**Portable CNC rail grinding gantry**

**Who needs it and why**
- Our track crews grind worn running surfaces and weld repairs by hand. Results vary and the work is slow.
- We need a machine that stands over one rail and runs a grinding wheel along its head under program control.
- We build and repair our own field equipment: five machines a year.

**What it must do**
- Grind crown and shoulders over at least 800 mm per set-up, traversing at up to 100 mm/s.
- Press the wheel down with 200 N; lift a new wheel at least 15 mm clear.
- Let the crew adjust wheel position and ground curve by hand to suit worn heads.
- Lock to the rail by hand, without tools.
- Collect dust at the wheel.

**Track**
- 60 kg/m rail, 176 mm high, laid at 1:40. Head 73 mm wide new, 66 mm worn.
- Gauge 1,435 mm; accept 1,425 to 1,460 mm.
- Never connect the two rails electrically.

**Handling**
- At most 2.3 m along the rail and 2.5 m across the track; at most 400 kg without the control cabinet.
- Rolls along the track by hand; the push point takes 300 N.
- Unlocked, it stays upright on 150 mm of cant with someone leaning on it with 200 N, downward or outward.
- Comes apart for the lorry without opening any wiring.

**Power and control**
- 380 V three-phase, 6.6 kW including dust collection.
- The control cabinet is a separate project. It rides on the machine on four M8 bolts, 260 x 420 mm.
- An emergency stop at each end.

**Environment and making**
- Outdoors, in grit and sparks.
- The maker is a steel fabricator with a small machine shop. Five a year pays for no moulds or patterns, and time on its one large mill is short.

# The design

**A straight line that the rail does not supply**

The simplest machine is a trolley that rolls along while it grinds. It loses because its rollers follow the waves that the wheel should remove. I let the machine stand still, locked to the rail, and give the wheel its own guides.

The moving parts weigh about 110 kg. Two separate 60 x 60 x 5 tubes over the 1,848 mm between clamps would sag 1,080 x 1,848³ / (48 x 210,000 x 2 x 559,000) = 0.6 mm at mid-span. So I tie the guide beams together with uprights and add a top chord 255 mm above the upper one. The result is a welded truss 2,000 mm long. Most tubes have 3 mm walls; the guide beams have 5 mm, because M5 screws thread into them.

Two size 25 rails lie 230 mm apart on steel strips. The strips are screwed and stitch-welded on first; then their seats and shoulders are milled in one set-up. Welding distortion is cut away, and the large mill is needed once.

**Standing on two rails without joining them**

Two rollers on one rail cannot stand alone. An outrigger with a brace above it carries a third roller on the other rail. That roller is 60 mm wide, so gauge may vary. It is acetal, and the far leg's steel ends 10 mm above the crown, so only plastic touches the second rail.

The outrigger also balances the head. It carries the dust collector and the cabinet on 5 mm platforms. Without the cabinet, I estimate the mass centre 127 mm behind the near rail and 331 mm above the crown. At 305 kg that resists tipping with 2,992 x 0.127 = 380 N m. Cant of 150 mm takes 99 N m, and 200 N outward at the top of the feed motor, 912 mm above the crown, takes 182 N m.

The handle is 25 x 2.5 tube in S355. With 300 N at its top, 628 mm above the supporting plate, stress is 188,400 / 906 = 208 MPa.

**Gripping a worn head**

Each near leg has a fixed rear pad and a swinging front jaw, closed by an M16 x 2 screw with a two-handed crank. The grips are 210 mm apart, so 26 N m needs 124 N per hand. With friction of 0.15 that gives about 7.8 kN in the screw. The screw acts 72 mm below the jaw's pin and the pad 106.5 mm below it, so the pad presses with 7.8 x 72 / 106.5 = 5.3 kN.

The jaw leans about 6° on a new head. A ball shoulder in a cupped bronze washer keeps the screw from bearing on one edge. Brass pads protect the rail.

**Feed: fine steps and a safe limit**

The slide, cross slide and spindle weigh about 83 kg. Holding them takes 814 x 0.005 / 2π = 0.65 N m at the 5 mm lead screw. A 750 W servo with a brake would manage that directly. I add a 10:1 reducer for resolution: one motor turn becomes 0.5 mm.

That drive could lift the machine off the rail, so its coupling slips at 1.6 N m. This is 2.0 kN without friction, and about 1.5 kN after drag, to be tested. With the carriage at its left stop, the nearer clamp sees 81% of 2.0 kN, or 1.6 kN. Its two pads hold 2 x 5.3 x 0.15 = 1.6 kN, and the frame's weight adds to that. I size the feed's structure for 5 kN, two and a half times the slipping force.

**Traverse**

Grinding takes about 100 N along the rail. A 1 kW, 4.8 N m servo on a 25 x 5 ball screw gives 4.8 x 2π / 0.005 x 0.9 = 5.4 kN, and 100 mm/s needs only 1,200 rpm. This is far more than the cut needs, so the bearing support, its pad and the end stops must take the motor's rated force. Bellows cover the screw. Rubber rings inside them are the end stops.

**Wheel, spindle and hand settings**

A 100 mm wheel at 7,000 rpm runs at 37 m/s. If the tangential force is half of the 200 N, the torque is 100 x 0.05 = 5 N m, or 3.7 kW. A 3.6 kW inverter motor falls 2% short of that.

Putting the wheel on the motor's shaft would be shorter. But the motor's radius is 86 mm and the swivel arm lies 85.5 mm above the spindle axis, so the motor would hit the arm. The wheel would also load the motor's bearings. I use a separate shaft in a steel tube, with the motor out in front. Set over the crown, the wheel then sits 45 mm from the guides' seating plane, and its force hardly twists the truss.

The wheel is bought formed to the crown at 1:40. A hand-set cross slide moves it 20 mm, and a ±15° swivel about a pivot above the wheel changes the ground curve.

After an emergency stop, a wheel that only loses its power would coast. Wheel, shaft and rotor have about 0.005 kg m² and turn at 733 rad/s, so a drag of perhaps 0.2 N m would need 0.005 x 733 / 0.2 = 18 s. I therefore let the inverter brake the wheel to rest in 1 s through a resistor. That takes 0.005 x 733 / 1 = 3.7 N m of the motor's 5. A timer cuts the inverter's power after 2 s; feed and traverse lose theirs at once. Resistor and timer go into the cabinet's specification. They are not in the model yet: its supply notes still cut all three drives at once, which leaves the wheel coasting, and must be changed.

**How the pieces are made**

- Tubes are sawn. Plates are laser-cut, and those that carry guides are ground.
- Jaws, forks and spindle holders are milled from blocks.
- Shafts, bushes and acetal rollers are turned from stock.
- Guards and the cable tray are folded sheet.

No piece needs its own mould. The truss and outrigger are painted; legs and carriage parts are zinc plated. Guides, ball screws, their supports, motors, reducer, couplings, bellows, wheel and vacuum cleaner are bought.

**Leads and hose**

The leads of the drives, switches and stops end in one box on the truss, with one heavy connector for the cabinet. The vacuum cleaner has its own cord and plug. The outrigger therefore comes off after unplugging. Leads to the head run through a 24-link drag chain in a tray. A 38 mm hose arches over the truss to a nozzle beside the wheel.

**Assembly and service**

1. Weld, mill and paint the truss; fit rails and traverse screw.
2. Hold the truss upright until the outrigger is on. Add the carriage, bellows, feed and chain.
3. Build the spindle and swivel on the bench, then hang them under the slide's shelf.
4. Bolt on legs and outrigger, then lay the leads.

For a wheel change, the rear guard comes off and a spanner holds the flats on the shaft's end.

**Check against the brief**

- Grinding length: met, 900 mm between limit switches.
- Traverse speed: met, 100 mm/s.
- 200 N wheel force: met by the feed; not shown for the spindle, whose sum asks 3.7 kW of 3.6 kW. The cutting force must be measured before release; unless it proves lower, a stronger motor is needed, within the 6.6 kW supply. Control through motor current is to be tested.
- Lift: met, 17.5 mm for a new wheel at the upper switch.
- Adjustment by hand: provided; the range of curves is to be tested.
- Tool-free locking: met. The jaws close to 60 mm and open past 73 mm. Their grip on a wet rail is to be tested.
- Dust collection: to be tested.
- Gauge: met, 1,418 to 1,468 mm.
- Rail insulation: met by the acetal roller; to be tested wet.
- Size: met, about 2.08 m along the rail and 2.22 m across, with cranks and swivel at their widest.
- Mass: met on an estimate of 305 kg; the drawn pieces add up to about 334 kg. To be weighed.
- Push point: met, 208 MPa against 355 MPa.
- Stability: 281 N m against 380 N m; to be tested.
- Coming apart: no wiring is opened, but not met until the truss can be slung.
- Power: the ratings add up to 3.6 + 1.0 + 0.75 + 1.2 = 6.55 kW before losses. The servos work far below theirs in the cut; the draw is to be tested.
- Cabinet bolts: met, four 9 mm holes for M8 at 260 x 420 mm.
- Emergency stops: met, one at each end; the wheel's braking in 1 s is to be tested.
- Outdoor use: to be tested. Spindle parts are bare steel and need oil.

Weak spots, all still open:

- The clamps hold by friction alone; no toe hooks under the head. If they slip on a wet rail, hooks must be added.
- The wheel's form does not reach round the gauge corner. I must ask the buyer whether the shoulders include it; if so, the wheel needs another form.
- The wheel's braking depends on the inverter: if that or the mains fails, the wheel coasts. A spindle brake that closes without power must be worked out before release. The stopping time, and whether the wheel's nut stays tight, are to be tested.
- The four carrying pegs are sized for 1 kN each and will not share the load evenly. The whole machine must not hang on them. Lifting eyes that carry it with its cabinet must replace them; their size and places are to be worked out.
- Without the outrigger, the head pulls the truss over toward the operator. The truss must have eyes from which it hangs upright alone, with the carriage strapped at a marked place. Sling it from them, and prop the outrigger, which has only one roller, before the two are unbolted; hold both until they are bolted together again.

The model that follows still has the pegs and no lifting eyes. Eyes, braking and the spindle's power all hold up release: please let no crew lift the machine or take it apart until the eyes are made and tested, or run it until the wheel's braking is tested.

design.py (build123d, millimetres) builds the pieces and their assembly, and ends with product, the parts list, where each made piece names the folder of its shop programs. Its other words: bodies: what moves as one, the first standing still; joins: how the copies of a body hold; joints: a tree, each at 0 in the pose drawn; stops: copies that meet at the end of a range; loops: pins that close a linkage; couples: gears, screws, belts and cables; followers: pushed along until they touch; springs: their two ends; cables: drawn only; order: each copy with the way it comes from, and how far; show: about six seconds of the product at work; beside: lies by the product; slings: cloth or cord fast to two bodies; yearly: how many are made in a year; spec: the ratings, loads, sizes and flows of such a product; drives: what moves each axis; tools: tool points with their payload; unit: two parts of one bought reducer or screw. Part 1 of 5:

FILE: design.py
"""Portable CNC rail grinding gantry: x along the rail, -y to the operator, z up from the floor."""
import functools
import math
from collections import namedtuple

from build123d import *


# ---------------------------------------------------------------- truss
STAND = (220, 550, 120)  # timber block: width, length, height
FOOT_Z = STAND[2]
TUBE, TUBE_WALL, BEAM_WALL, TUBE_R = 60, 3, 5, 6  # the two guide beams are thicker, to take threads
FACE_Y = -TUBE / 2
HALF_LENGTH = 1000
LOWER_Z, UPPER_Z, CHORD_Z = 410, 650, 905  # centres of the three long tubes
SLOPE_ANGLE = 34
POST_X = HALF_LENGTH - TUBE / 2
BEAM_HALF = HALF_LENGTH - TUBE
BASE_Z, EAVE_Z = LOWER_Z - TUBE / 2, UPPER_Z + TUBE / 2
BAY_Z = LOWER_Z + TUBE / 2
SLOPE_X = HALF_LENGTH - TUBE / 2 / math.sin(math.radians(SLOPE_ANGLE))
SLOPE_LENGTH = (CHORD_Z - EAVE_Z) / math.sin(math.radians(SLOPE_ANGLE))
CHORD_HALF = SLOPE_X - SLOPE_LENGTH * math.cos(math.radians(SLOPE_ANGLE))
LOWER_UPRIGHTS_X, SUPPORT_UPRIGHT_X = (-770, -505, -170, 170), 505
UPPER_UPRIGHT_X = 573
LOWER_BAY, UPPER_BAY = UPPER_Z - LOWER_Z - TUBE, CHORD_Z - UPPER_Z - TUBE
PEG_Z, PEG_D, PEG_LENGTH, PEG_SLEEVE_D = 648, 16, 107, 24
PAD_T = 10
EARTH_X = 145
RIVET_NUT_D, RIVET_NUT_L = 7, 12  # M5, with a flush head
BOX_W, BOX_H, BOX_D, BOX_WALL, BOX_X, BOX_Y, BOX_Z = 120, 160, 76, 4, 40, 112, 725  # junction box
BOARD_W, BOARD_H, BOARD_T, BOARD_LIFT = 70, 100, 1.6, 12
STOP_BOX_X, STOP_BOX_Z, STOP_BOX_W, STOP_BOX_EARS = 880, 636, 68, 84  # an emergency stop over each crank, outside the carriage's sweep

# ---------------------------------------------------------------- legs; heights from the leg's foot
LEG_W, LEG_H, LEG_T = 152, 412, 8
LEG_X = HALF_LENGTH - LEG_W / 2
LEG_GAP = TUBE + 2 * PAD_T  # each leg is tacked on its own pads, which set this gap
LEG_FRONT = -LEG_GAP / 2 - LEG_T
LEG_BOLT_SQUARE, LEG_BOLT_LOW = 110, 283
SIDE_PLATE_H, SIDE_PLATE_Z = 152, (77, 95)  # the second stands higher, to clear the roller
ROLLER_D, ROLLER_W, ROLLER_X, ROLLER_Z = 100, 60, 32, 78
AXLE_D = 20
CROWN_Z = FOOT_Z + ROLLER_Z - ROLLER_D / 2  # the rail's top, when the machine stands on the track
CLAMP_X, CLAMP_Z = -30, 50
FORK_W, FORK_H, FORK_T, FORK_Z, FORK_NOTCH = 88, 70, 22, 108, 38
JAW_W, JAW_T, JAW_GAP, JAW_BOTTOM, JAW_TOP, JAW_TOE = 40, 24, 2, 5, 142, 26
JAW_FRONT = LEG_FRONT - JAW_GAP - JAW_T
JAW_PIN_Y, JAW_PIN_Z, JAW_PIN_D = -60, 122, 10
JAW_TOE_Y, JAW_PAD_T, JAW_LEAN = -28, 4, 6  # the pads shut to 60, for a worn head, and lie flat on a new one
JAW_SPRING_Z, JAW_SPRING_D, JAW_SPRING_WIRE, JAW_SPRING_FITTED, JAW_SPRING_FREE = 88, 12, 1.2, 18, 34
CLAMP_THREAD, CLAMP_PITCH, CLAMP_TURNS = 16, 2, 11
THRUST_T, CRANK_SHANK, CRANK_SHANK_D, CRANK_T, CRANK_R = 4, 122, 25, 10, 105
BALL_R, BALL_Z, THRUST_BORE = 16, 10, 20  # the clamp screw's ball shoulder, its centre over the thrust washer, and the bore that lets the washer lean
CRANK_ANGLES = (50, 58)
GRIP_LENGTH = 70

# ---------------------------------------------------------------- outrigger
RAIL_CENTRES = 1435 + 73  # standard gauge and one rail head
FAR_LEG_Y = RAIL_CENTRES + 8  # its roller carries the rail at any gauge from 17 under to 33 over
FAR_PLATE_Z = CROWN_Z - FOOT_Z + 10  # its plates end above the crown, so only the acetal roller touches: the two rails stay insulated
STRUT_ANGLE, STRUT_Z, STRUT_POST_Y = 10, 892, 900
ARM_POST_Y = TUBE + 2 * PAD_T
ARM_START, ARM_END = ARM_POST_Y + TUBE / 2, FAR_LEG_Y + LEG_FRONT - PAD_T
ARM_POST_H, STRUT_POST_H, CAP_T = 552, 360, 3
ARM_BOLT_X, FLANGE_W = 52, 140
FAR_SIDE_PLATE_Z, FAR_BLOCK_X = 115, -135
HANDLE_D, HANDLE_WALL, HANDLE_Y, HANDLE_Z, HANDLE_LENGTH, HANDLE_GRIP = 25, 2.5, 30, 150, 645, 100  # from the far leg's foot

# ---------------------------------------------------------------- platforms on the outrigger; they and their load outweigh the overhung head
PLATFORM_T = 5
PLATFORM_Z = BAY_Z + PLATFORM_T  # top face
CLEANER_LEFT, CLEANER_SPAN = -580, (130, 560)
CABINET_LEFT, CABINET_RIGHT, CABINET_SPAN = -200, 510, (700, 1420)
BEARER_LENGTH, CLEANER_BEARERS_Y, CABINET_BEARERS_Y = 470, (200, 500), (780, 1340)
CABINET_BOLTS_X, CABINET_BOLTS_Y = (210, 470), (850, 1270)
PANEL_Y, PANEL_T, PANEL_W, PANEL_H, PANEL_PEAK, PANEL_LOW = 1215, 3, 385, 470, 125, 365
CLEANER_X, CLEANER_Y = -390, 320
DRUM_D, DRUM_Z, DRUM_TOP, DRUM_BEADS_Z, RIM_D, BAND_D, BAND_Z, DOME_Z, DOME_TOP = 340, 90, 505, (265, 400), 372, 310, 520, 548, 635  # heights over the platform
INLET_Z, INLET_END = 474, 225
CASTOR_D, CASTOR_W, CASTOR_R, CASTOR_ANGLES, CHOCK_L = 50, 20, 178, (28, 118, 208, 298), 28  # each castor sits in a window of the platform

# ---------------------------------------------------------------- size 25 profile guides
RAIL_W, RAIL_H, RAIL_PITCH, GUIDE_H = 23, 22, 60, 40
LOW_RAIL_H, LOW_GUIDE_H = 18, 33  # the feed has the low series, on strips
BLOCK_W, BLOCK_SHORT, BLOCK_LONG, BLOCK_HOLES, BLOCK_HOLES_LONG = 48, 84, 104, 35, 50

# ---------------------------------------------------------------- traverse
CARRIAGE_X, X_RANGE, X_OVERRUN = -500, (-107, 803), 5  # 900 between the limit switches
SCREW_Y, SCREW_Z, X_RAIL_HALF = -70, 538, 115
X_RAILS_Z = (SCREW_Z - X_RAIL_HALF, SCREW_Z + X_RAIL_HALF)
X_RAIL_START, X_RAIL_LENGTH = -805, 1420
X_RAIL_HOLES = [20 + RAIL_PITCH * k for k in range(24)]
STRIP_START, STRIP_LENGTH, STRIP_W, STRIP_T, STRIP_LEDGE = -840, 1365, 45, 15, 3
STRIP_BELOW, STRIP_SCREW_BELOW, STRIP_SCREW_PITCH = 28, 20, 80  # measured down from the rail's centre
SCREW_D, LEAD, JOURNAL_D, DRIVE_END_D, DRIVE_END = 25, 5, 20, 17, 90
SUPPORT_W, SUPPORT_BOLTS, BK_L, BK_BASE, BF_L, COVER_T, COVER_W = 88, 70, 35, 34, 26, 8, 52
BK_X, TAIL_X, TAIL_T = 495, -800, 10
MOTOR_PLATE_X, MOTOR_PLATE_T = 630, 10
SERVO_130, SERVO_130_PCD, SERVO_130_PILOT, SERVO_130_SHAFT = 130, 145, 110, 22  # standard 130 mm servo face
SLEEVE_D, SLEEVE_BORE, SLEEVE_FLANGES, SLEEVE_HOLES, COLLAR_L = 40, 29, (6, 10), 46, 12  # end stops inside the bellows, left and right
STOP_BUFFER_L, STOP_SPIGOT_D = 10, 34
BELLOWS_D, BELLOWS_CUFF_D, BELLOWS_CUFF_L, BELLOWS_CUFF_T = 78, 46, 7, 3
LEFT_FOLDS, RIGHT_FOLDS = (36, 53), (34, 60)  # how many, and their root diameter as they stand; at the stops each fold still has 2.2
HOME_X = -660
TRAY_START, TRAY_LENGTH, TRAY_T, TRAY_TOP, TRAY_SIDES, TRAY_SCREW_Z = -848, 893, 1.5, 763, (50, 52, 33), 755
TRAY_SCREWS_X = (-820, -UPPER_UPRIGHT_X, 0)
CHAIN_PITCH, CHAIN_W, CHAIN_H, CHAIN_Y, CHAIN_END_X, CHAIN_RUNS = 46, 44, 35, -57, 29, (16, 4, 4)
TRAY_FLOOR = TRAY_TOP - TRAY_SIDES[0] + TRAY_T
CHAIN_R = CHAIN_PITCH / 2 / math.sin(math.pi / 2 / CHAIN_RUNS[1])
CHAIN_LINKS, CHAIN_SCREW_AT = sum(CHAIN_RUNS), 31  # the screws' place along each end link
CHAIN_FIXED_X = CHAIN_END_X - CHAIN_SCREW_AT
CHAIN_MOVING_X = CHAIN_END_X - (CHAIN_RUNS[0] - CHAIN_RUNS[2] + 1) * CHAIN_PITCH + CHAIN_SCREW_AT

# ---------------------------------------------------------------- carriage and feed
GRINDING, EDGE_STOCK = 0.5, 0.8  # ground off each plate that carries a guide, half from each face; milled off each edge that is a seat
PLATE_T, PLATE_W = 12 - GRINDING, 200
CARRIAGE_Y = FACE_Y - STRIP_T - GUIDE_H  # back face
CARRIAGE_BOTTOM, CARRIAGE_SHOULDER, NECK_W, NECK_TOP = 385, 690, 96, 816
BLOCK_X = 72  # traverse blocks and feed rails, from the carriage's middle
FEED_Y, Z_RANGE, FEED_STRIP_T = -187, (-75, 5), 8 - GRINDING
Z_RAIL_START, Z_RAIL_LENGTH = 371, 315
Z_RAIL_HOLES = [35 + RAIL_PITCH * k for k in range(5)]
Z_BLOCKS_Z = (498, 604)
BK_Z = 685
RISER_T = CARRIAGE_Y - PLATE_T - FEED_Y - BK_BASE
DECK_T, PILLAR_H, PILLAR_SQUARE = 8, 20, 82
REDUCER_Z, REDUCER_W, REDUCER_BODY, REDUCER_H, REDUCER_RATIO = NECK_TOP + DECK_T + PILLAR_H, 96, 54, 94, 10
SERVO_80, SERVO_80_PCD, SERVO_80_PILOT, SHAFT_19 = 80, 90, 70, 19  # standard 80 mm servo face
HOUSING_L, HOUSING_H, HOUSING_EARS, X_NUT_D, X_NUT_PCD = 40, 66, 110, 40, 51
BRACKET_T, BRACKET_X = 20, PLATE_W / 2 - BELLOWS_CUFF_L  # to its outer face; the bellows' cuffs lie in notches of the carriage plate
DOWEL_D, DOWEL_L, DOWEL_IN = 5, 16, 9
Z_SENSORS, SENSING_GAP = (460, 676), 2.5
Z_TRIPS = (-32, 2)  # the lower switch acts 3 before the wheel's flanges would touch the rail; a new wheel touches at -15.5
DOG_Z = 443
X_SENSORS = (CARRIAGE_X + X_RANGE[0] + X_OVERRUN - BRACKET_X, HOME_X, CARRIAGE_X + X_RANGE[1] - X_OVERRUN + BRACKET_X)
STOP_SCREW_Z, STOP_BLOCK_W, STOP_BLOCK_H, STOP_BLOCK_T = 520, 30, 40, 39

# ---------------------------------------------------------------- slide
Z_RAIL_Y = CARRIAGE_Y - PLATE_T - FEED_STRIP_T
SLIDE_Y = Z_RAIL_Y - LOW_GUIDE_H  # back face
SHELF_Z, SLIDE_TOP = 376, 655
SHELF_FRONT, SHELF_REAR = -249, FACE_Y - 3
GUSSET_X, GUSSET_T, GUSSET_H, GUSSET_BASE, GUSSET_TOP = 91, 12, 202, 96, 29
GUSSET_SCREWS = ((80, 60), (132, 40), (186, 25))  # height, screw length
NUT_PLATE_T, NUT_PLATE_W, Z_NUT_D, Z_NUT_L, Z_NUT_PCD = 20, 132, 48, 86, 60
HEEL_W, HEEL_H, HEEL_T, HEEL_TAP_X = 88, 50, 20, 34  # it widens the nut plate's seat, behind the slide
FEED_SCREW_END = SLIDE_TOP - Z_NUT_L + Z_RANGE[0] - 15  # 5 beyond the nut's wiper at the lower stop
CUP_LENGTH = 100  # long enough to cover that end over the whole stroke
HOSE_X, HOSE_Y, HOSE_D, NOZZLE_D, STUD_Z, STUD_LENGTH = -172, -212, 38, 35, 404, 40  # x from the carriage's middle
NOZZLE_WALL, NOZZLE_DROP, NOZZLE_R, NOZZLE_ANGLE, NOZZLE_TIP = 2, 138, 70, 58, 56

# ---------------------------------------------------------------- cross slide, swivel and spindle; the pivot stands over y = 0
Y_RAIL_X, Y_RAIL_START, Y_RAIL_LENGTH, Y_RAIL_HOLES, Y_RANGE = 67, -245, 232, (18, 78, 138, 198), (0, 20)
Y_BLOCKS_Y = (-191, -75)
FLOAT_LOCK_Y, FLOAT_LOCK_L = -222, 55  # its shank runs between the float's stops, and its tip clamps the cross plate
FLOAT_SCREW_X, FLOAT_SCREW_L, FLOAT_LUG_Y, FLOAT_NUT_Y = 24, 70, -178, -128  # the setting screw, turned with a long key from the front
FLOAT_BLOCK_W, FLOAT_BLOCK_H, FLOAT_BLOCK_T = 32, 28, 15
HEAD_T = 15 - GRINDING
CROSS_Z = SHELF_Z - PLATE_T - GUIDE_H - HEAD_T  # underside of the cross plate
ARM_Z = CROSS_Z - HEAD_T
FRONT_ARC, FRONT_SLOT, LOBE_ARC, LOBE_SLOT, SWIVEL = 296, 280, 135, 114, 15
PIVOT_D, BUSH_D = 30, 36
SPINDLE_Z, QUILL_D = 210, 80
HOLDERS = {"front": (-219, 78), "rear": (-114, 45)}  # middle and length along y
HOLDER_W, HOLDER_FLANGE, PINCH_X = 112, 140, -48
QUILL_REAR, QUILL_FRONT = -368, -62
BELL_FACE, BELL_FLANGE_T, BELL_L, RING_T = -428, 22, 70, 4
LUG_W, LUG_R, NOSE_D = 36, 72.5, 116  # the bell's four lugs and its nose reach through the ring to the motor
MOTOR_D, MOTOR_L, SPINDLE_RPM = 172, 190, 7000
B14_PILOT, B14_SPIGOT, B14_PCD, MOTOR_SHAFT_D, MOTOR_SHAFT_L = 110, 3.5, 130, 24, 50  # IEC frame 90 with the FT130 face
WHEEL_D, WHEEL_W, WHEEL_BORE, WHEEL_Y = 100, 60, 32, -40  # 37 m/s
CROWN_R, CROWN_HALF, SHOULDER_R, RAIL_CANT = 300, 10, 80, 1 / 40  # the head of 60 kg/m rail, as it is laid
FLANGE_D, FLANGE_T, RECESS_D, RECESS, BLOTTER_T = 54, 8, 42, 1.5, 0.5  # relieved flanges to ISO 16089
CAP_L, KEY_W, KEY_L = 12, 6, 22
JAW_HUB_D, JAW_HUB_L, SPIDER_GAP = 40, 25, 16  # size 19 jaw coupling
MOTOR_FACE = BELL_FACE - RING_T
SHAFT_REAR = MOTOR_FACE + MOTOR_SHAFT_L + SPIDER_GAP
REAR_BEARING_Y, FRONT_BEARING_Y, WAVE_FITTED = SHAFT_REAR + JAW_HUB_L, QUILL_FRONT - 15, 2
WAVE_D, WAVE_BORE, WAVE_T, WAVE_FREE, WAVES = 46.4, 39, 0.6, 3.5, 3  # the preload spring of the 6005
BUSH_END_PLAY = 1.5  # for a narrow wheel and for blotters that have set

# ---------------------------------------------------------------- standard sizes
X, Y, Z = Vector(1, 0, 0), Vector(0, 1, 0), Vector(0, 0, 1)
ON_BASE = (Align.CENTER, Align.CENTER, Align.MIN)
PITCH = {3: 0.5, 4: 0.7, 5: 0.8, 6: 1, 8: 1.25, 10: 1.5, 12: 1.75, 16: 2}
CLEARANCE = {3: 3.4, 4: 4.5, 5: 5.5, 6: 6.6, 8: 9, 10: 11}
CAP_HEAD = {3: 5.5, 4: 7, 5: 8.5, 6: 10, 8: 13, 10: 16}
COUNTERBORE = {4: 8, 5: 9, 6: 11, 8: 14, 10: 17}
HEX_KEY = {3: 2.5, 4: 3, 5: 4, 6: 5, 8: 6, 10: 8}
BEARINGS = {"6004": (20, 42, 12), "7004": (20, 42, 12), "6005": (25, 47, 12), "6205": (25, 52, 15)}


# ================================================================ places
def facing(at, way, x_dir=None):
    """A place with its z along way."""
    return Plane(origin=at, z_dir=way, x_dir=x_dir or (X if abs(Vector(way).X) < 0.5 else Y)).location


def front(x, y, z):
    """For a plate that faces the operator: its x is x, its y is up, its thickness runs toward -y."""
    return facing((x, y, z), -Y, X)


def side(x, y, z):
    """For a plate across the rail: its x is y, its y is up, its thickness runs toward +x."""
    return facing((x, y, z), X, Y)


def upright(x, y, z):
    """For a tube or guide that stands on end."""
    return Pos(x, y, z) * Rot(0, -90, 0)


def grid(xs, ys, z=0):
    return [(x, y, z) for x in xs for y in ys]


def square(pitch, z=0, x=0, y=0):
    return grid((x - pitch / 2, x + pitch / 2), (y - pitch / 2, y + pitch / 2), z)


def polar(r, angles, z=0):
    return [(r * math.cos(math.radians(a)), r * math.sin(math.radians(a)), z) for a in angles]


CORNERS, CROSS, NUT_PATTERN = (45, 135, 225, 315), (0, 90, 180, 270), (0, 45, 135, 180, 225, 315)

# ================================================================ holes
Bore = namedtuple("Bore", "kind d at along depth blind sink", defaults=(False, 0))


def bores(kind, d, points, along, depth, blind=False, sink=0):
    """Holes of one kind: drill, ream, tap, sunk (counterbored for a cap screw) or csk (countersunk)."""
    return [Bore(kind, d, Vector(p), along, depth, blind, sink) for p in points]


def tap_drill(d):
    return round(d - PITCH[d] + 0.001, 1)


def drilled_depth(hole):
    return hole.depth + (3 * PITCH[hole.d] if hole.kind == "tap" and hole.blind else 0)


def bore(holes):
    """Cuts the holes from the part that is being built."""
    cutters = []
    for h in holes:
        r = (CLEARANCE[h.d] if h.kind in ("sunk", "csk") else h.d) / 2
        mouth = {"sunk": [(COUNTERBORE.get(h.d, 0) / 2, 0), (COUNTERBORE.get(h.d, 0) / 2, h.sink), (r, h.sink)],
                 "csk": [(1.12 * h.d, 0), (r, 1.12 * h.d - r)]}.get(h.kind, [(r, 0)])
        wall, end = [*mouth, (r, h.depth)], drilled_depth(h)
        if h.kind == "tap" and h.blind:
            r = tap_drill(h.d) / 2
            wall += [(r, h.depth), (r, end)]
        outline = Wire.make_polygon([(a, 0, b) for a, b in [(0, 0), *wall, (0, end + 0.6 * r * h.blind)]])
        cutters.append(facing(h.at, h.along) * Solid.revolve(Face(outline), 360, Axis.Z))
    add(cutters, mode=Mode.SUBTRACT)


def dowel_seats(points, along, depth=DOWEL_IN + 2, blind=True):
    """Reamed for a dowel to be pressed in."""
    return bores("ream", DOWEL_D - 0.02, points, along, depth, blind)


def dowel_holes(points, along, depth, blind=False):
    """Reamed to slip over a dowel."""
    return bores("ream", DOWEL_D + 0.02, points, along, depth, blind)


def seats(place, holes, lift=0):
    """Where the heads of the screws bear that go into these holes; lift: what lies under each head."""
    return [place * facing(h.at + h.along * (h.sink - lift), -h.along) for h in holes]


def inner_threads(holes):
    return [{"male": False, "d": h.d, "pitch": PITCH[h.d], "from": h.at, "to": h.at + h.along * h.depth} for h in holes if h.kind == "tap"]


def thread(male, d, start, end, pitch=None):
    return {"male": male, "d": d, "pitch": pitch or PITCH[d], "from": [0, 0, start], "to": [0, 0, end]}


# ================================================================ kinds of piece
def block(x0, x1, y0, y1, z0, z1, mode=Mode.ADD):
    """Adds a box between these faces to the part that is being built."""
    with Locations((min(x0, x1), min(y0, y1), min(z0, z1))):
        Box(abs(x1 - x0), abs(y1 - y0), abs(z1 - z0), align=Align.MIN, mode=mode)


def disc(d, z0, z1, x=0, y=0, mode=Mode.ADD):
    with Locations((x, y, z0)):
        Cylinder(d / 2, z1 - z0, align=ON_BASE, mode=mode)


def outline(corners, holes=()):
    """A sketch through corners (x, y) or (x, y, radius), less round holes (x, y, d)."""
    with BuildSketch() as sketch:
        Polygon(*[c[:2] for c in corners], align=None)
        for x, y, r in (c for c in corners if len(c) == 3):
            fillet(sketch.vertices().sort_by_distance((x, y, 0))[0], r)
        for x, y, d in holes:
            with Locations((x, y)):
                Circle(d / 2, mode=Mode.SUBTRACT)
    return sketch.sketch


def oblong(x0, x1, y0, y1, r=0, holes=()):
    return outline([(x, y, r) if r else (x, y) for x, y in ((x0, y0), (x1, y0), (x1, y1), (x0, y1))], holes)


def mirrored(half):
    """The corners of a symmetric outline, from those on its right side, bottom to top."""
    return [*half, *((-c[0], *c[1:]) for c in reversed(half))]


def plate(sketch, t, holes=()):
    with BuildPart() as part:
        extrude(sketch, t, dir=Z)
        if holes:
            bore(holes)
    return part.part


Tube = namedtuple("Tube", "start end bevels holes wall", defaults=((0, 0), (), TUBE_WALL))


def square_tube(tube):
    """A length of square tube along x, its ends cut at the bevels."""
    reach = [TUBE / 2 * math.tan(math.radians(a)) for a in tube.bevels]
    with BuildPart() as part:
        with BuildSketch(Plane.YZ.offset(tube.start - TUBE)):
            RectangleRounded(TUBE, TUBE, TUBE_R)
            RectangleRounded(TUBE - 2 * tube.wall, TUBE - 2 * tube.wall, TUBE_R - tube.wall, mode=Mode.SUBTRACT)
        extrude(amount=tube.end - tube.start + 2 * TUBE)
        with BuildSketch(Plane.XZ):
            Polygon((tube.start - 2 * reach[0], -TUBE), (tube.end - 2 * reach[1], -TUBE), (tube.end + 2 * reach[1], TUBE), (tube.start + 2 * reach[0], TUBE), align=None)
        extrude(amount=TUBE, both=True, mode=Mode.INTERSECT)
        if tube.holes:
            bore(tube.holes)
    return part.part


Round = namedtuple("Round", "outside inside holes edge", defaults=((), (), 0.5))


def stepped(steps, edge, sign):
    """The line (r, z) along steps (d, from, to), with its standing edges chamfered; sign: 1 outside, -1 in a bore."""
    line = []
    for k, (d, z0, z1) in enumerate(steps):
        for other, z, way in ((steps[k - 1] if k else None, z0, 1), (steps[k + 1] if k + 1 < len(steps) else None, z1, -1)):
            drop = sign * (d - other[0]) / 2 if other else math.inf
            c = min(edge, drop) if d and drop > 0.2 else 0
            line += [(d / 2 - sign * c, z), (d / 2, z + way * c)][::way] if c else [(d / 2, z)]
    return [p for k, p in enumerate(line) if not k or math.dist(p, line[k - 1]) > 1e-6]


def turned(shape):
    """A piece that is round about z."""
    outer = stepped(shape.outside, shape.edge, 1)
    inner = stepped(shape.inside, shape.edge, -1) if shape.inside else [(0, outer[0][1]), (0, outer[-1][1])]
    with BuildPart() as part:
        with BuildSketch(Plane.XZ):
            Polygon(*outer, *reversed(inner), align=None)
        revolve(axis=Axis.Z)
        if shape.holes:
            bore(shape.holes)
    return part.part


def ring(outer, inner, length, edge=0.3):
    return Round([(outer, 0, length)], [(inner, 0, length)], edge=edge)


Folded = namedtuple("Folded", "t width legs angles holes")  # legs to the sharp corners; holes: (leg, along it, across, d)


def fold_corners(sheet):
    """The sharp corners of a folded strip's outer face in x and z, and each leg's heading."""
    corners, headings = [Vector()], [sum(sheet.angles[:k]) for k in range(len(sheet.legs))]
    for leg, heading in zip(sheet.legs, headings):
        corners.append(corners[-1] + X.rotate(Axis.Z, heading) * leg)
    return corners, headings


def fold_holes(sheet):
    corners, headings = fold_corners(sheet)
    holes = []
    for leg, along, across, d in sheet.holes:
        inward = Y.rotate(Axis.Z, headings[leg])
        at = corners[leg] + X.rotate(Axis.Z, headings[leg]) * along + inward * sheet.t
        holes += bores("drill", d, [(at.X, across, at.Y)], Vector(-inward.X, 0, -inward.Y), sheet.t)
    return holes


def folded(sheet):
    """A strip that starts along x and folds upward, with an inside radius of one thickness."""
    corners, headings = fold_corners(sheet)
    normals = [Y.rotate(Axis.Z, h) for h in headings]
    mitres = [(a + b) / (1 + a.dot(b)) for a, b in zip(normals[:1] + normals, normals + normals[-1:])]
    inner = [c + m * sheet.t for c, m in zip(corners, mitres)]
    face = [(p.X, p.Y, r) if 0 < k < len(corners) - 1 else (p.X, p.Y) for line, r in ((corners, 2 * sheet.t), (inner[::-1], sheet.t)) for k, p in enumerate(line)]
    with BuildPart() as part:
        extrude(Plane.XZ * outline(face), sheet.width / 2, both=True)
        bore(fold_holes(sheet))
    return part.part


# ================================================================ standard parts
def hexagon(across_flats, z0, height, mode=Mode.ADD):
    extrude(Pos(0, 0, z0) * Face(Wire.make_polygon(polar(across_flats / math.sqrt(3), range(0, 360, 60)))), height, dir=Z, mode=mode)


def socket_screw(d, length, head, key):
    """A screw with this head line (r, z) and a hexagon socket."""
    top = head[-1][1]
    with BuildPart() as part:
        with BuildSketch(Plane.XZ):
            Polygon((0, -length), (d / 2 - 0.5, -length), (d / 2, 0.5 - length), *head, (0, top), align=None)
        revolve(axis=Axis.Z)
        hexagon(key, top - 0.5 * key, key, Mode.SUBTRACT)
    return part.part


@functools.cache
def cap_screw(d, length):
    r = CAP_HEAD[d] / 2
    return socket_screw(d, length, [(d / 2, 0), (r, 0), (r, 0.9 * d), (0.9 * r, d)], HEX_KEY[d])


@functools.cache
def button_screw(d, length):
    r = 0.95 * d if d < 6 else 0.875 * d
    return socket_screw(d, length, [(d / 2, 0), (r, 0), (r, 0.08 * d), (0.75 * r, 0.35 * d), (0.42 * r, 0.55 * d)], 0.6 * d)


@functools.cache
def flat_screw(d, length):
    return socket_screw(d, length, [(d / 2, -0.62 * d), (1.12 * d, 0)], 0.6 * d)


@functools.cache
def hex_bolt(d, length, flats, head):
    with BuildPart() as part:
        hexagon(flats, 0, head)
        disc(d, -length, 0)
    return part.part


@functools.cache
def hex_nut(d, flats, height):
    with BuildPart() as part:
        hexagon(flats, 0, height)
        disc(d, 0, height, mode=Mode.SUBTRACT)
    return part.part


def lock_nut(d, flats, height, overall):
    with BuildPart() as part:
        add(hex_nut(d, flats, height))
        add(turned(Round([(flats - 0.8, height, overall)], [(d, height, overall)])))
    return part.part


@functools.cache
def dowel(d, length):
    return turned(Round([(d, 0, length)]))


@functools.cache
def washer(inner, outer, t):
    return turned(ring(outer, inner, t, 0))


@functools.cache
def bearing_ring(size, which):
    d, outer, width = BEARINGS[size]
    race = d + 0.32 * (outer - d)
    return turned(ring(race, d, width, 0.6) if which == "inner" else ring(outer, race + 0.1, width, 0.6))


# ================================================================ truss
LEG_BOLTS = square(LEG_BOLT_SQUARE, y=LEG_BOLT_LOW + LEG_BOLT_SQUARE / 2)
BOLT_X, BOLT_Z = LEG_BOLT_SQUARE / 2, [FOOT_Z + LEG_BOLT_LOW + k * LEG_BOLT_SQUARE for k in (0, 1)]
STRIP_SCREWS_X = [20 + STRIP_SCREW_PITCH * k for k in range(17)]
SENSOR_W, SENSOR_L, SENSOR_HOLES, SENSOR_HOLE_BACK = 17, 28, 10.5, 24  # rectangular inductive switch
SUPPORT_TAPS = grid((-SUPPORT_BOLTS / 2, SUPPORT_BOLTS / 2), (8, 27))  # across the screw, along it


def wall_taps(d, points, along, wall=BEAM_WALL):
    return bores("tap", d, points, along, wall + 1)


def rivet_nut_holes(points, along):
    return bores("drill", RIVET_NUT_D, points, along, TUBE_WALL + 1)


def lug_reliefs(wall):
    """They let the outrigger's screws pass right through their lug."""
    return bores("drill", 11, grid((-ARM_BOLT_X, ARM_BOLT_X), (-FACE_Y,)), -Y, wall + 1)


def strip_taps(rail_z, beam_z):
    return wall_taps(5, [(STRIP_START + x, FACE_Y, rail_z - STRIP_SCREW_BELOW - beam_z) for x in STRIP_SCREWS_X], Y)


def vent(x):
    return bores("drill", 4, [(x, -FACE_Y, 0)], -Y, TUBE_WALL + 1)  # lets the welding gas out


def slope_tray_hole():
    at = Vector(TRAY_SCREWS_X[0] + SLOPE_X, 0, TRAY_SCREW_Z - EAVE_Z).rotate(Axis.Y, SLOPE_ANGLE)
    return rivet_nut_holes([(at.X, FACE_Y, at.Z)], Y)


X_SENSOR_TAPS = wall_taps(3, [(x + s * SENSOR_HOLES / 2, FACE_Y + SENSOR_HOLE_BACK, TUBE / 2) for x in X_SENSORS for s in (-1, 1)], -Z)
EARTH_TAP = wall_taps(5, [(EARTH_X, -FACE_Y, 0)], -Y)
LOWER_BEAM = Tube(-BEAM_HALF, BEAM_HALF, wall=BEAM_WALL, holes=strip_taps(X_RAILS_Z[0], LOWER_Z) + X_SENSOR_TAPS + EARTH_TAP + lug_reliefs(BEAM_WALL)
                  + bores("drill", 11, [(s * (LEG_X - BOLT_X), FACE_Y, BOLT_Z[0] - LOWER_Z) for s in (-1, 1)], Y, TUBE))
STOP_BOX_TAPS = wall_taps(4, [(s * STOP_BOX_X + x, -FACE_Y, STOP_BOX_Z - UPPER_Z) for s in (-1, 1) for x in (-STOP_BOX_EARS / 2, STOP_BOX_EARS / 2)], -Y)
UPPER_BEAM = Tube(-BEAM_HALF, BEAM_HALF, wall=BEAM_WALL, holes=strip_taps(X_RAILS_Z[1], UPPER_Z) + STOP_BOX_TAPS)
END_POST = Tube(0, EAVE_Z - BASE_Z, holes=bores("drill", 11, [(z - BASE_Z, FACE_Y, LEG_X + BOLT_X - POST_X) for z in BOLT_Z], Y, TUBE)
                + bores("drill", PEG_SLEEVE_D, [(PEG_Z - BASE_Z, FACE_Y, 0)], Y, TUBE)
                + bores("drill", 6, [(85, y, TUBE / 2) for y in (-7, 7)], -Z, TUBE_WALL + 1))
LOWER_UPRIGHT = Tube(0, LOWER_BAY, holes=vent(LOWER_BAY / 2))
SUPPORT_UPRIGHT = Tube(0, LOWER_BAY, holes=wall_taps(6, [(SCREW_Z + across - BAY_Z, FACE_Y, SUPPORT_UPRIGHT_X - BK_X - along) for across, along, _ in SUPPORT_TAPS], Y, TUBE_WALL))
UPPER_UPRIGHT = Tube(0, UPPER_BAY, holes=rivet_nut_holes([(TRAY_SCREW_Z - EAVE_Z, FACE_Y, 0)], Y))
SLOPE = Tube(0, SLOPE_LENGTH, (SLOPE_ANGLE - 90, SLOPE_ANGLE / 2), slope_tray_hole())
TOP_CHORD = Tube(-CHORD_HALF, CHORD_HALF, (-SLOPE_ANGLE / 2, SLOPE_ANGLE / 2), lug_reliefs(TUBE_WALL))
PEG_SLEEVE = Round([(PEG_SLEEVE_D - 0.1, 0, TUBE)], [(12, 0, TUBE)], edge=2.5)  # its chamfers take the welds, which are dressed flush
PEG = Round([(12, -20, -3), (9.4, -3, 0), (27, 0, 3), (PEG_D, 3, PEG_LENGTH)], edge=1)
PAD_SPACER = ring(35, 25, TUBE + PAD_T, 0)
PAD_LOW, PAD_HIGH = BASE_Z - FOOT_Z, LEG_H
TAIL_HOLES = (bores("tap", 6, grid((0, 22), (-SUPPORT_BOLTS / 2, SUPPORT_BOLTS / 2), TAIL_T), -Z, TAIL_T)
              + bores("tap", 5, square(SLEEVE_HOLES, TAIL_T), -Z, TAIL_T))
SUPPORT_PAD_T = FACE_Y - SCREW_Y - BK_BASE
PILLOW_SCREWS_X = (-38, 38)  # across the screw
SUPPORT_PAD_HOLES = (bores("tap", 6, [(along, across, SUPPORT_PAD_T) for across, along, _ in SUPPORT_TAPS], -Z, SUPPORT_PAD_T)
                     + bores("tap", 5, grid((-SLEEVE_FLANGES[1] / 2,), PILLOW_SCREWS_X, SUPPORT_PAD_T), -Z, SUPPORT_PAD_T))
MOTOR_PLATE_HOLES = bores("drill", 9, polar(SERVO_130_PCD / 2, CORNERS), Z, MOTOR_PLATE_T)
MOTOR_RECESS, MOTOR_SEAT_D, COUPLING_HOLE = 5.5, SERVO_130_PILOT + 0.1, 72
SEAT_STOCK, MOTOR_SEAT_W, MOTOR_SEAT_R = 2, SERVO_130 + 10, 10  # the seats of guides, support and motor are all cut on the welded truss
LUG_HOLES = bores("tap", 10, grid((-ARM_BOLT_X, ARM_BOLT_X), (0,), PAD_T), -Z, PAD_T)


def make_lower_beam():
    return square_tube(LOWER_BEAM)


def make_upper_beam():
    return square_tube(UPPER_BEAM)


def make_end_post():
    return square_tube(END_POST)


def make_lower_upright():
    return square_tube(LOWER_UPRIGHT)


def make_support_upright():
    return square_tube(SUPPORT_UPRIGHT)


def make_upper_upright():
    return square_tube(UPPER_UPRIGHT)


def make_slope():
    return square_tube(SLOPE)


def make_top_chord():
    return square_tube(TOP_CHORD)


def make_peg_sleeve():
    return turned(PEG_SLEEVE)


def make_peg():
    return turned(PEG)


def make_pad_spacer():
    return turned(PAD_SPACER)


def front_pad_outline():
    w, beam = LEG_W / 2, PAD_LOW + TUBE
    return outline([(-w, PAD_LOW), (w, PAD_LOW), (w, beam, 4), (TUBE - w, beam, 8), (TUBE - w, PAD_HIGH, 4), (-w, PAD_HIGH, 4)],
                   [(x, y, 11) for x, y, _ in LEG_BOLTS if x < 0 or y < beam])


def make_front_pad():
    return plate(front_pad_outline(), PAD_T)


def rear_pad_outline():
    return oblong(-LEG_W / 2, LEG_W / 2, PAD_LOW, PAD_HIGH, 4, [(x, y, 11) for x, y, _ in LEG_BOLTS])


def make_rear_pad():
    return plate(rear_pad_outline(), PAD_T)


def tail_plate_outline():
    return oblong(-30, 80, -48, 48, 2, [(0, 0, 30)])


def make_tail_plate():
    return plate(tail_plate_outline(), TAIL_T, TAIL_HOLES)


def support_pad_outline():
    return oblong(-SLEEVE_FLANGES[1] - 3, BK_L + 3, -47, 47, 2)


def make_support_pad():
    return plate(support_pad_outline(), SUPPORT_PAD_T, SUPPORT_PAD_HOLES)


def motor_plate_outline():
    w, near, far, low, high = SERVO_130 / 2 + 2, FACE_Y - SCREW_Y, -FACE_Y - SCREW_Y, BAY_Z - SCREW_Z, BAY_Z + LOWER_BAY - SCREW_Z
    return outline([(-w, -w, 2), (near, -w, 5), (near, low), (far, low), (far, high), (near, high), (near, w, 5), (-w, w, 2)], [(0, 0, COUPLING_HOLE)])


def make_motor_plate():
    w = MOTOR_SEAT_W / 2
    with BuildPart() as part:
        extrude(motor_plate_outline(), MOTOR_PLATE_T + SEAT_STOCK)
        extrude(Plane.XY.offset(MOTOR_PLATE_T) * oblong(-2 * w, w, -w, w, MOTOR_SEAT_R), SEAT_STOCK, dir=Z, mode=Mode.SUBTRACT)
        disc(MOTOR_SEAT_D, MOTOR_PLATE_T - MOTOR_RECESS, MOTOR_PLATE_T, mode=Mode.SUBTRACT)
        bore(MOTOR_PLATE_HOLES)
    return part.part


def top_lug_outline():
    return oblong(-FLANGE_W / 2, FLANGE_W / 2, -TUBE / 2, TUBE / 2, 4)


def make_top_lug():
    return plate(top_lug_outline(), PAD_T, LUG_HOLES)


def bottom_lug_outline():
    return outline(mirrored([(128, -TUBE / 2, 4), (128, 108, 20)]), [(x, 90, 10) for x in (-108, 108)])


def make_bottom_lug():
    return plate(bottom_lug_outline(), PAD_T, LUG_HOLES)


def make_rivet_nut():
    # the bulge that forms between wall and thread isn't drawn
    return turned(Round([(RIVET_NUT_D, -RIVET_NUT_L, 0)], [(5, -RIVET_NUT_L, -TUBE_WALL), (5.6, -TUBE_WALL, 0)], edge=0))


def make_earth_lug():
    """A ring terminal; its barrel points to +y."""
    with BuildPart() as part:
        disc(11, 0, 1.2)
        block(-4, 4, 0, 13, 0, 1.2)
        add(facing((0, 12, 4), Y) * turned(Round([(8.4, 0, 13)])))
        disc(5.3, 0, 1.2, mode=Mode.SUBTRACT)
    return part.part


# ================================================================ outrigger
ARM_POST = Tube(0, ARM_POST_H)
ARM_BEAM = Tube(0, ARM_END - ARM_START, holes=vent(100))
ARM_STRUT = Tube(0, (STRUT_POST_Y - TUBE / 2 - ARM_START) / math.cos(math.radians(STRUT_ANGLE)), (-STRUT_ANGLE, -STRUT_ANGLE), vent(100))
STRUT_POST = Tube(0, STRUT_POST_H, holes=vent(60))
BEARER = Tube(0, BEARER_LENGTH)
LEG_SPACER = ring(20, 11, LEG_GAP, 0)
PUSH_HANDLE = ring(HANDLE_D, HANDLE_D - 2 * HANDLE_WALL, HANDLE_LENGTH, 0)
HANDLE_END = Round([(HANDLE_D - 2 * HANDLE_WALL - 0.2, -20, 0), (29, 0, HANDLE_GRIP)], edge=2)
FLANGE_HOLES = bores("drill", 11, grid((-ARM_BOLT_X, ARM_BOLT_X), (0,)), Z, PAD_T)


def make_arm_post():
    return square_tube(ARM_POST)


def make_arm_beam():
    return square_tube(ARM_BEAM)


def make_arm_strut():
    return square_tube(ARM_STRUT)


def make_strut_post():
    return square_tube(STRUT_POST)


def tube_cap_outline():
    return oblong(-TUBE / 2, TUBE / 2, -TUBE / 2, TUBE / 2, TUBE_R)


def make_tube_cap():
    return plate(tube_cap_outline(), CAP_T)


def arm_flange_outline():
    return oblong(-FLANGE_W / 2, FLANGE_W / 2, -TUBE / 2, TUBE / 2, 4, [(h.at.X, h.at.Y, h.d) for h in FLANGE_HOLES])


def make_arm_flange():
    return plate(arm_flange_outline(), PAD_T)


def make_leg_spacer():
    return turned(LEG_SPACER)


def make_push_handle():
    return turned(PUSH_HANDLE)


def make_handle_end():
    return turned(HANDLE_END)


def make_bearer():
    return square_tube(BEARER)


def cleaner_platform_outline():
    with BuildSketch() as sketch:
        add(oblong(CLEANER_LEFT, TUBE / 2, *CLEANER_SPAN, 10))
        with Locations(*[(CLEANER_X + x, CLEANER_Y + y) for x, y, _ in polar(CASTOR_R, CASTOR_ANGLES)]):
            RectangleRounded(CHOCK_L, CASTOR_W + 6, 2, mode=Mode.SUBTRACT)
    return sketch.sketch


def make_cleaner_platform():
    return plate(cleaner_platform_outline(), PLATFORM_T)


def cabinet_platform_outline():
    """It carries the controller's cabinet and computer; the strut post is welded to the beam through its window."""
    (near, far), step = CABINET_SPAN, PANEL_Y + 10
    with BuildSketch() as sketch:
        add(outline([(CABINET_LEFT, near, 10), (CABINET_RIGHT, near, 10), (CABINET_RIGHT, far, 10), (-TUBE / 2, far, 10), (-TUBE / 2, step, 10), (CABINET_LEFT, step, 4)],
                    [(x, y, 9) for x, y, _ in grid(CABINET_BOLTS_X, CABINET_BOLTS_Y)]))
        with Locations((0, STRUT_POST_Y)):
            RectangleRounded(TUBE + 30, TUBE + 30, 10, mode=Mode.SUBTRACT)
    return sketch.sketch


def make_cabinet_platform():
    return plate(cabinet_platform_outline(), PLATFORM_T)


def end_panel_outline():
    return outline([(0, 0), (PANEL_W, 0), (PANEL_W, PANEL_LOW, 8), (PANEL_PEAK, PANEL_H, 8)])


def make_end_panel():
    return plate(end_panel_outline(), PANEL_T)


# ================================================================ vacuum cleaner; its origin lies on the platform, and its inlet points to -x
CASTOR_Z = math.sqrt(CASTOR_D ** 2 - CHOCK_L ** 2) / 2
INLET = facing((0, 0, INLET_Z), -X, Y)
INLET_BORE = 44
LATCH_ANGLES, SWITCH_ANGLE, VENT_ANGLE = (80, 260), 200, 228


def make_cleaner_drum():
    """Stainless, with two rolled beads."""
    r, wall = DRUM_D / 2, 1
    skin = [(r - 10, DRUM_Z), (r, DRUM_Z + 10), *(p for z in DRUM_BEADS_Z for p in ((r, z - 8), (r + 4, z - 2), (r + 4, z + 2), (r, z + 8))), (r, DRUM_TOP)]
    with BuildPart() as part:
        with BuildSketch(Plane.XZ):
            Polygon((0, DRUM_Z), *skin, *((a - wall, max(z, DRUM_Z + wall)) for a, z in reversed(skin)), (0, DRUM_Z + wall), align=None)
        revolve(axis=Axis.Z)
        add(INLET * turned(Round([(HOSE_D, r - 10, r + 10)], edge=0)), mode=Mode.SUBTRACT)
    return part.part


def make_cleaner_dolly():
    """A bowl on four castors, with the sockets of the push bow."""
    with BuildPart() as part:
        add(turned(Round([(DRUM_D + 16, DRUM_Z - 20, DRUM_Z + 35)], [(DRUM_D - 60, DRUM_Z - 20, DRUM_Z), (DRUM_D, DRUM_Z, DRUM_Z + 35)], edge=3)))
        for x, y, _ in polar(CASTOR_R, CASTOR_ANGLES):
            disc(44, CASTOR_Z + CASTOR_D / 2 + 3, DRUM_Z - 2, x, y)
            block(x - 8, x + 8, y - CASTOR_W / 2 - 3, y + CASTOR_W / 2 + 3, CASTOR_Z - 6, CASTOR_Z + CASTOR_D / 2 + 3)
            with Locations((x, y, CASTOR_Z)):
                Cylinder(CASTOR_D / 2, CASTOR_W, rotation=(90, 0, 0))
        for y in (-80, 80):
            block(130, 208, y - 18, y + 18, DRUM_Z - 20, DRUM_Z)
    return part.part


def make_cleaner_bow():
    half = [(190, 80, DRUM_Z), (190, 80, 440), (240, 110, 655)]
    with BuildPart() as part:
        with BuildLine() as path:
            FilletPolyline(*half, *((x, -y, z) for x, y, z in reversed(half)), radius=55)
        with BuildSketch(Plane(origin=half[0])):
            Circle(12.5)
        sweep(path=path.line)
    return part.part


def make_cleaner_rim():
    return turned(Round([(RIM_D, DRUM_TOP - 12, BAND_Z - 7), (BAND_D + 16, BAND_Z - 7, BAND_Z)], [(DRUM_D + 2, DRUM_TOP - 12, DRUM_TOP), (BAND_D - 20, DRUM_TOP, BAND_Z)], edge=3))


def make_cleaner_band():
    """The motor's housing, with the exhaust slots and a notch for the cord."""
    with BuildPart() as part:
        add(turned(Round([(BAND_D, BAND_Z, DOME_Z)], [(BAND_D - 20, BAND_Z, DOME_Z)], edge=2)))
        with Locations(*[Rot(0, 0, VENT_ANGLE + 4 * k) * Pos(BAND_D / 2, 0, DOME_Z) for k in range(1, 7)]):
            Box(30, 6, 10, mode=Mode.SUBTRACT)
        with Locations(Rot(0, 0, 282) * Pos(BAND_D / 2, 0, BAND_Z)):
            Box(30, 55, 24, mode=Mode.SUBTRACT)
    return part.part

def make_cleaner_dome():
    """With its carrying handle and rocker switch."""
    r, h = BAND_D / 2 - 1, DOME_TOP - DOME_Z
    with BuildPart() as part:
        for inset, mode in ((0, Mode.ADD), (4, Mode.SUBTRACT)):
            with BuildSketch(Plane.XZ):
                with Locations((0, DOME_Z)):
                    Ellipse(r - inset, h - inset)
                    Rectangle(r, h, align=Align.MIN, mode=Mode.INTERSECT)
            revolve(axis=Axis.Z, mode=mode)
        grip = outline(mirrored([(86, DOME_TOP - 17), (122, DOME_TOP - 36), (108, DOME_TOP + 30, 40)]))
        extrude(Plane.YZ * (grip - oblong(-86, 86, DOME_TOP - 60, DOME_TOP + 14, 24)), 14, both=True)
        with Locations(Rot(0, 0, SWITCH_ANGLE) * Pos(0.8 * r, 0, DOME_Z + 0.6 * h) * Rot(0, 37, 0)):
            Box(34, 26, 8)
            Box(22, 14, 16)
    return part.part


def make_cleaner_inlet():
    r = DRUM_D / 2
    with BuildPart() as part:
        add(INLET * turned(Round([(80, r - 10, r + 8), (64, r + 8, r + 30), (56, r + 30, INLET_END)], [(HOSE_D - 8, r - 10, r + 25), (INLET_BORE, r + 25, INLET_END)], edge=2)))
        disc(DRUM_D, DRUM_Z, DOME_Z, mode=Mode.SUBTRACT)
        disc(RIM_D + 2, DRUM_TOP - 13, DOME_Z, mode=Mode.SUBTRACT)
    return part.part


def make_cleaner_latch():
    """A toggle latch on the drum's +x side; its bail reaches over the rim."""
    r, rim = DRUM_D / 2, RIM_D / 2
    with BuildPart() as part:
        block(r, r + 9, -11, 11, DRUM_TOP - 85, DRUM_TOP - 28)
        block(r + 4, rim + 3, -16, 16, DRUM_TOP - 42, DRUM_TOP - 36)
        for s in (-1, 1):
            block(rim, rim + 3, 13 * s, 16 * s, DRUM_TOP - 42, BAND_Z - 4)
        block(rim - 10, rim + 3, -16, 16, BAND_Z - 7, BAND_Z - 4)
    return part.part


# ================================================================ junction box and stops; the box is on the truss, so the outrigger comes off without unwiring
BOX_SCREWS = grid((-42, 42), (-BOX_H / 2 - 9, BOX_H / 2 + 9))  # through ears, outside the sealed room
BOX_BRACKET = Folded(4, BOX_H + 40, (BOX_X + 20, BOX_Y + BOX_W / 2 + FACE_Y), (90,), [])
BOX_BRACKET_TAPS = bores("tap", 5, [(BOX_BRACKET.legs[0], y, BOX_Y + x + FACE_Y) for x, y, _ in BOX_SCREWS], -X, BOX_BRACKET.t)
BOX_MOUNTS = bores("drill", 5.5, [(x, y, BOX_WALL) for x, y, _ in BOX_SCREWS], -Z, BOX_WALL)
GASKET_T, LID_Z, LID_BOSS_D, LID_STOP_D = 3, BOX_D + 2, 13, 6  # the lid stops on four collars, with its foam squeezed by a third
LID_POINTS = grid((-BOX_W / 2 + 7, BOX_W / 2 - 7), (-BOX_H / 2 + 7, BOX_H / 2 - 7), LID_Z)
BOARD_POINTS = grid((-BOARD_W / 2 + 5, BOARD_W / 2 - 5), (-BOARD_H / 2 + 5, BOARD_H / 2 - 5))
SENSOR_PLUGS = [(x, y) for y in (-32, 32) for x in (-18, 0, 18)] + [(22, 0)]  # six sensors, and the lead to the main socket
BOARD_X, LID_T, BOX_EARTH = -12, 4, (36, -58, 15)
ENTRY_D, ENTRY_X, ENTRY_Z, ENTRY_RING, ENTRY_WAYS = 50, 0, 42, 14, (8.5, 8.5, 8.5, 4.5, 4.5, 4.5, 5.5)
ENTRY_POINTS = polar(ENTRY_RING, range(0, 360, 60)) + [(0, 0, 0)]
SOCKET_WINDOW, SOCKET_HOLES, SOCKET_Z = (86, 35), (103, 32), 38  # size 16 B heavy connector
SOCKET_POINTS = grid((-SOCKET_HOLES[0] / 2, SOCKET_HOLES[0] / 2), (-SOCKET_HOLES[1] / 2, SOCKET_HOLES[1] / 2))
SOCKET_MODULES, MODULE_PITCH = ((2, 4, 2.5), (2, 3, 2.5), (5, 5, 1), (5, 5, 1)), 14.7  # columns, rows and pin size: 14 power and 50 signal contacts
SOCKET_ON_BOX = facing((BOX_W / 2, 0, SOCKET_Z), X, Y)
ENTRIES_ON_BOX = [facing((ENTRY_X, s * (BOX_H / 2 - BOX_WALL), ENTRY_Z), Y * s, X) for s in (1, -1)]
BOX_TAPS = (bores("tap", 4, LID_POINTS, -Z, 14, blind=True) + bores("tap", 4, [(SOCKET_ON_BOX * Pos(p)).position for p in SOCKET_POINTS], -X, 9, blind=True)
            + bores("tap", 3, [(BOARD_X + x, y, BOARD_LIFT) for x, y, _ in BOARD_POINTS], -Z, 6, blind=True) + bores("tap", 5, [BOX_EARTH], -Z, 9, blind=True))
STOP_BOX_LOW, STOP_BOX_TOP, STOP_GLAND_L = -49, -9, 18
STOP_BOX_MOUNTS = bores("drill", 4.5, grid((-STOP_BOX_EARS / 2, STOP_BOX_EARS / 2), (0,), 4), -Z, 4)
BUTTON_ON_BOX, GLAND_ON_BOX = facing((0, STOP_BOX_TOP, STOP_BOX_W / 2), Y), Pos(0, (STOP_BOX_LOW + STOP_BOX_TOP) / 2, STOP_BOX_W)


def make_box_bracket():
    with BuildPart() as part:
        add(folded(BOX_BRACKET))
        bore(BOX_BRACKET_TAPS)
    return part.part


def make_junction_box():
    with BuildPart() as part:
        extrude(oblong(-BOX_W / 2, BOX_W / 2, -BOX_H / 2, BOX_H / 2, 7), BOX_D)
        offset(amount=-BOX_WALL, openings=part.faces().sort_by(Axis.Z)[-1])
        for x, y, _ in LID_POINTS:
            disc(LID_BOSS_D, BOX_WALL, BOX_D, x, y)
            disc(LID_STOP_D, BOX_D, LID_Z, x, y)
        for x, y, _ in BOX_SCREWS:
            extrude(oblong(x - 10, x + 10, y - 11, y + 11, 2), BOX_WALL, dir=Z)
        for x, y, _ in BOARD_POINTS:
            disc(8, BOX_WALL, BOARD_LIFT, BOARD_X + x, y)
        disc(12, BOX_WALL, BOX_EARTH[2], *BOX_EARTH[:2])
        with Locations(SOCKET_ON_BOX):
            with Locations(*[(x, y, -14) for x, y, _ in SOCKET_POINTS]):
                Cylinder(5, 12, align=ON_BASE)
            Box(*SOCKET_WINDOW, 4 * BOX_WALL, mode=Mode.SUBTRACT)
        with Locations(*ENTRIES_ON_BOX):
            Cylinder(ENTRY_D / 2, 4 * BOX_WALL, mode=Mode.SUBTRACT)
        bore(BOX_MOUNTS + BOX_TAPS)
    return part.part


def lid_gasket_outline():
    w, h = BOX_W / 2, BOX_H / 2
    with BuildSketch() as sketch:
        add(oblong(-w, w, -h, h, 7))
        add(oblong(BOX_WALL - w, w - BOX_WALL, BOX_WALL - h, h - BOX_WALL, 3), mode=Mode.SUBTRACT)
        with Locations(*[p[:2] for p in LID_POINTS]):
            Circle(LID_BOSS_D / 2)
            Circle(LID_STOP_D / 2 + 0.2, mode=Mode.SUBTRACT)
    return sketch.sketch


def make_lid_gasket():
    return plate(lid_gasket_outline(), GASKET_T)


def box_window_outline():
    """The board's lamps are read through it."""
    return oblong(BOARD_X - BOARD_W / 2, BOARD_X + BOARD_W / 2, -BOARD_H / 2, BOARD_H / 2, 5)


def make_box_lid():
    return plate(oblong(-BOX_W / 2, BOX_W / 2, -BOX_H / 2, BOX_H / 2, 7, [(x, y, CLEARANCE[4]) for x, y, _ in LID_POINTS]) - box_window_outline(), LID_T)


def make_box_window():
    return plate(box_window_outline(), LID_T)


def make_sensor_board():
    return plate(oblong(-BOARD_W / 2, BOARD_W / 2, -BOARD_H / 2, BOARD_H / 2, holes=[(x, y, 3.2) for x, y, _ in BOARD_POINTS]), BOARD_T)


def make_cable_entry():
    # its lips grip each lead; the ways are drawn open
    shape = Round([(ENTRY_D + 3, -2, 0), (ENTRY_D, 0, BOX_WALL), (ENTRY_D + 8, BOX_WALL, BOX_WALL + 4)])
    return turned(shape._replace(holes=[h for (x, y, _), d in zip(ENTRY_POINTS, ENTRY_WAYS) for h in bores("drill", d, [(x, y, -2)], Z, BOX_WALL + 6)]))
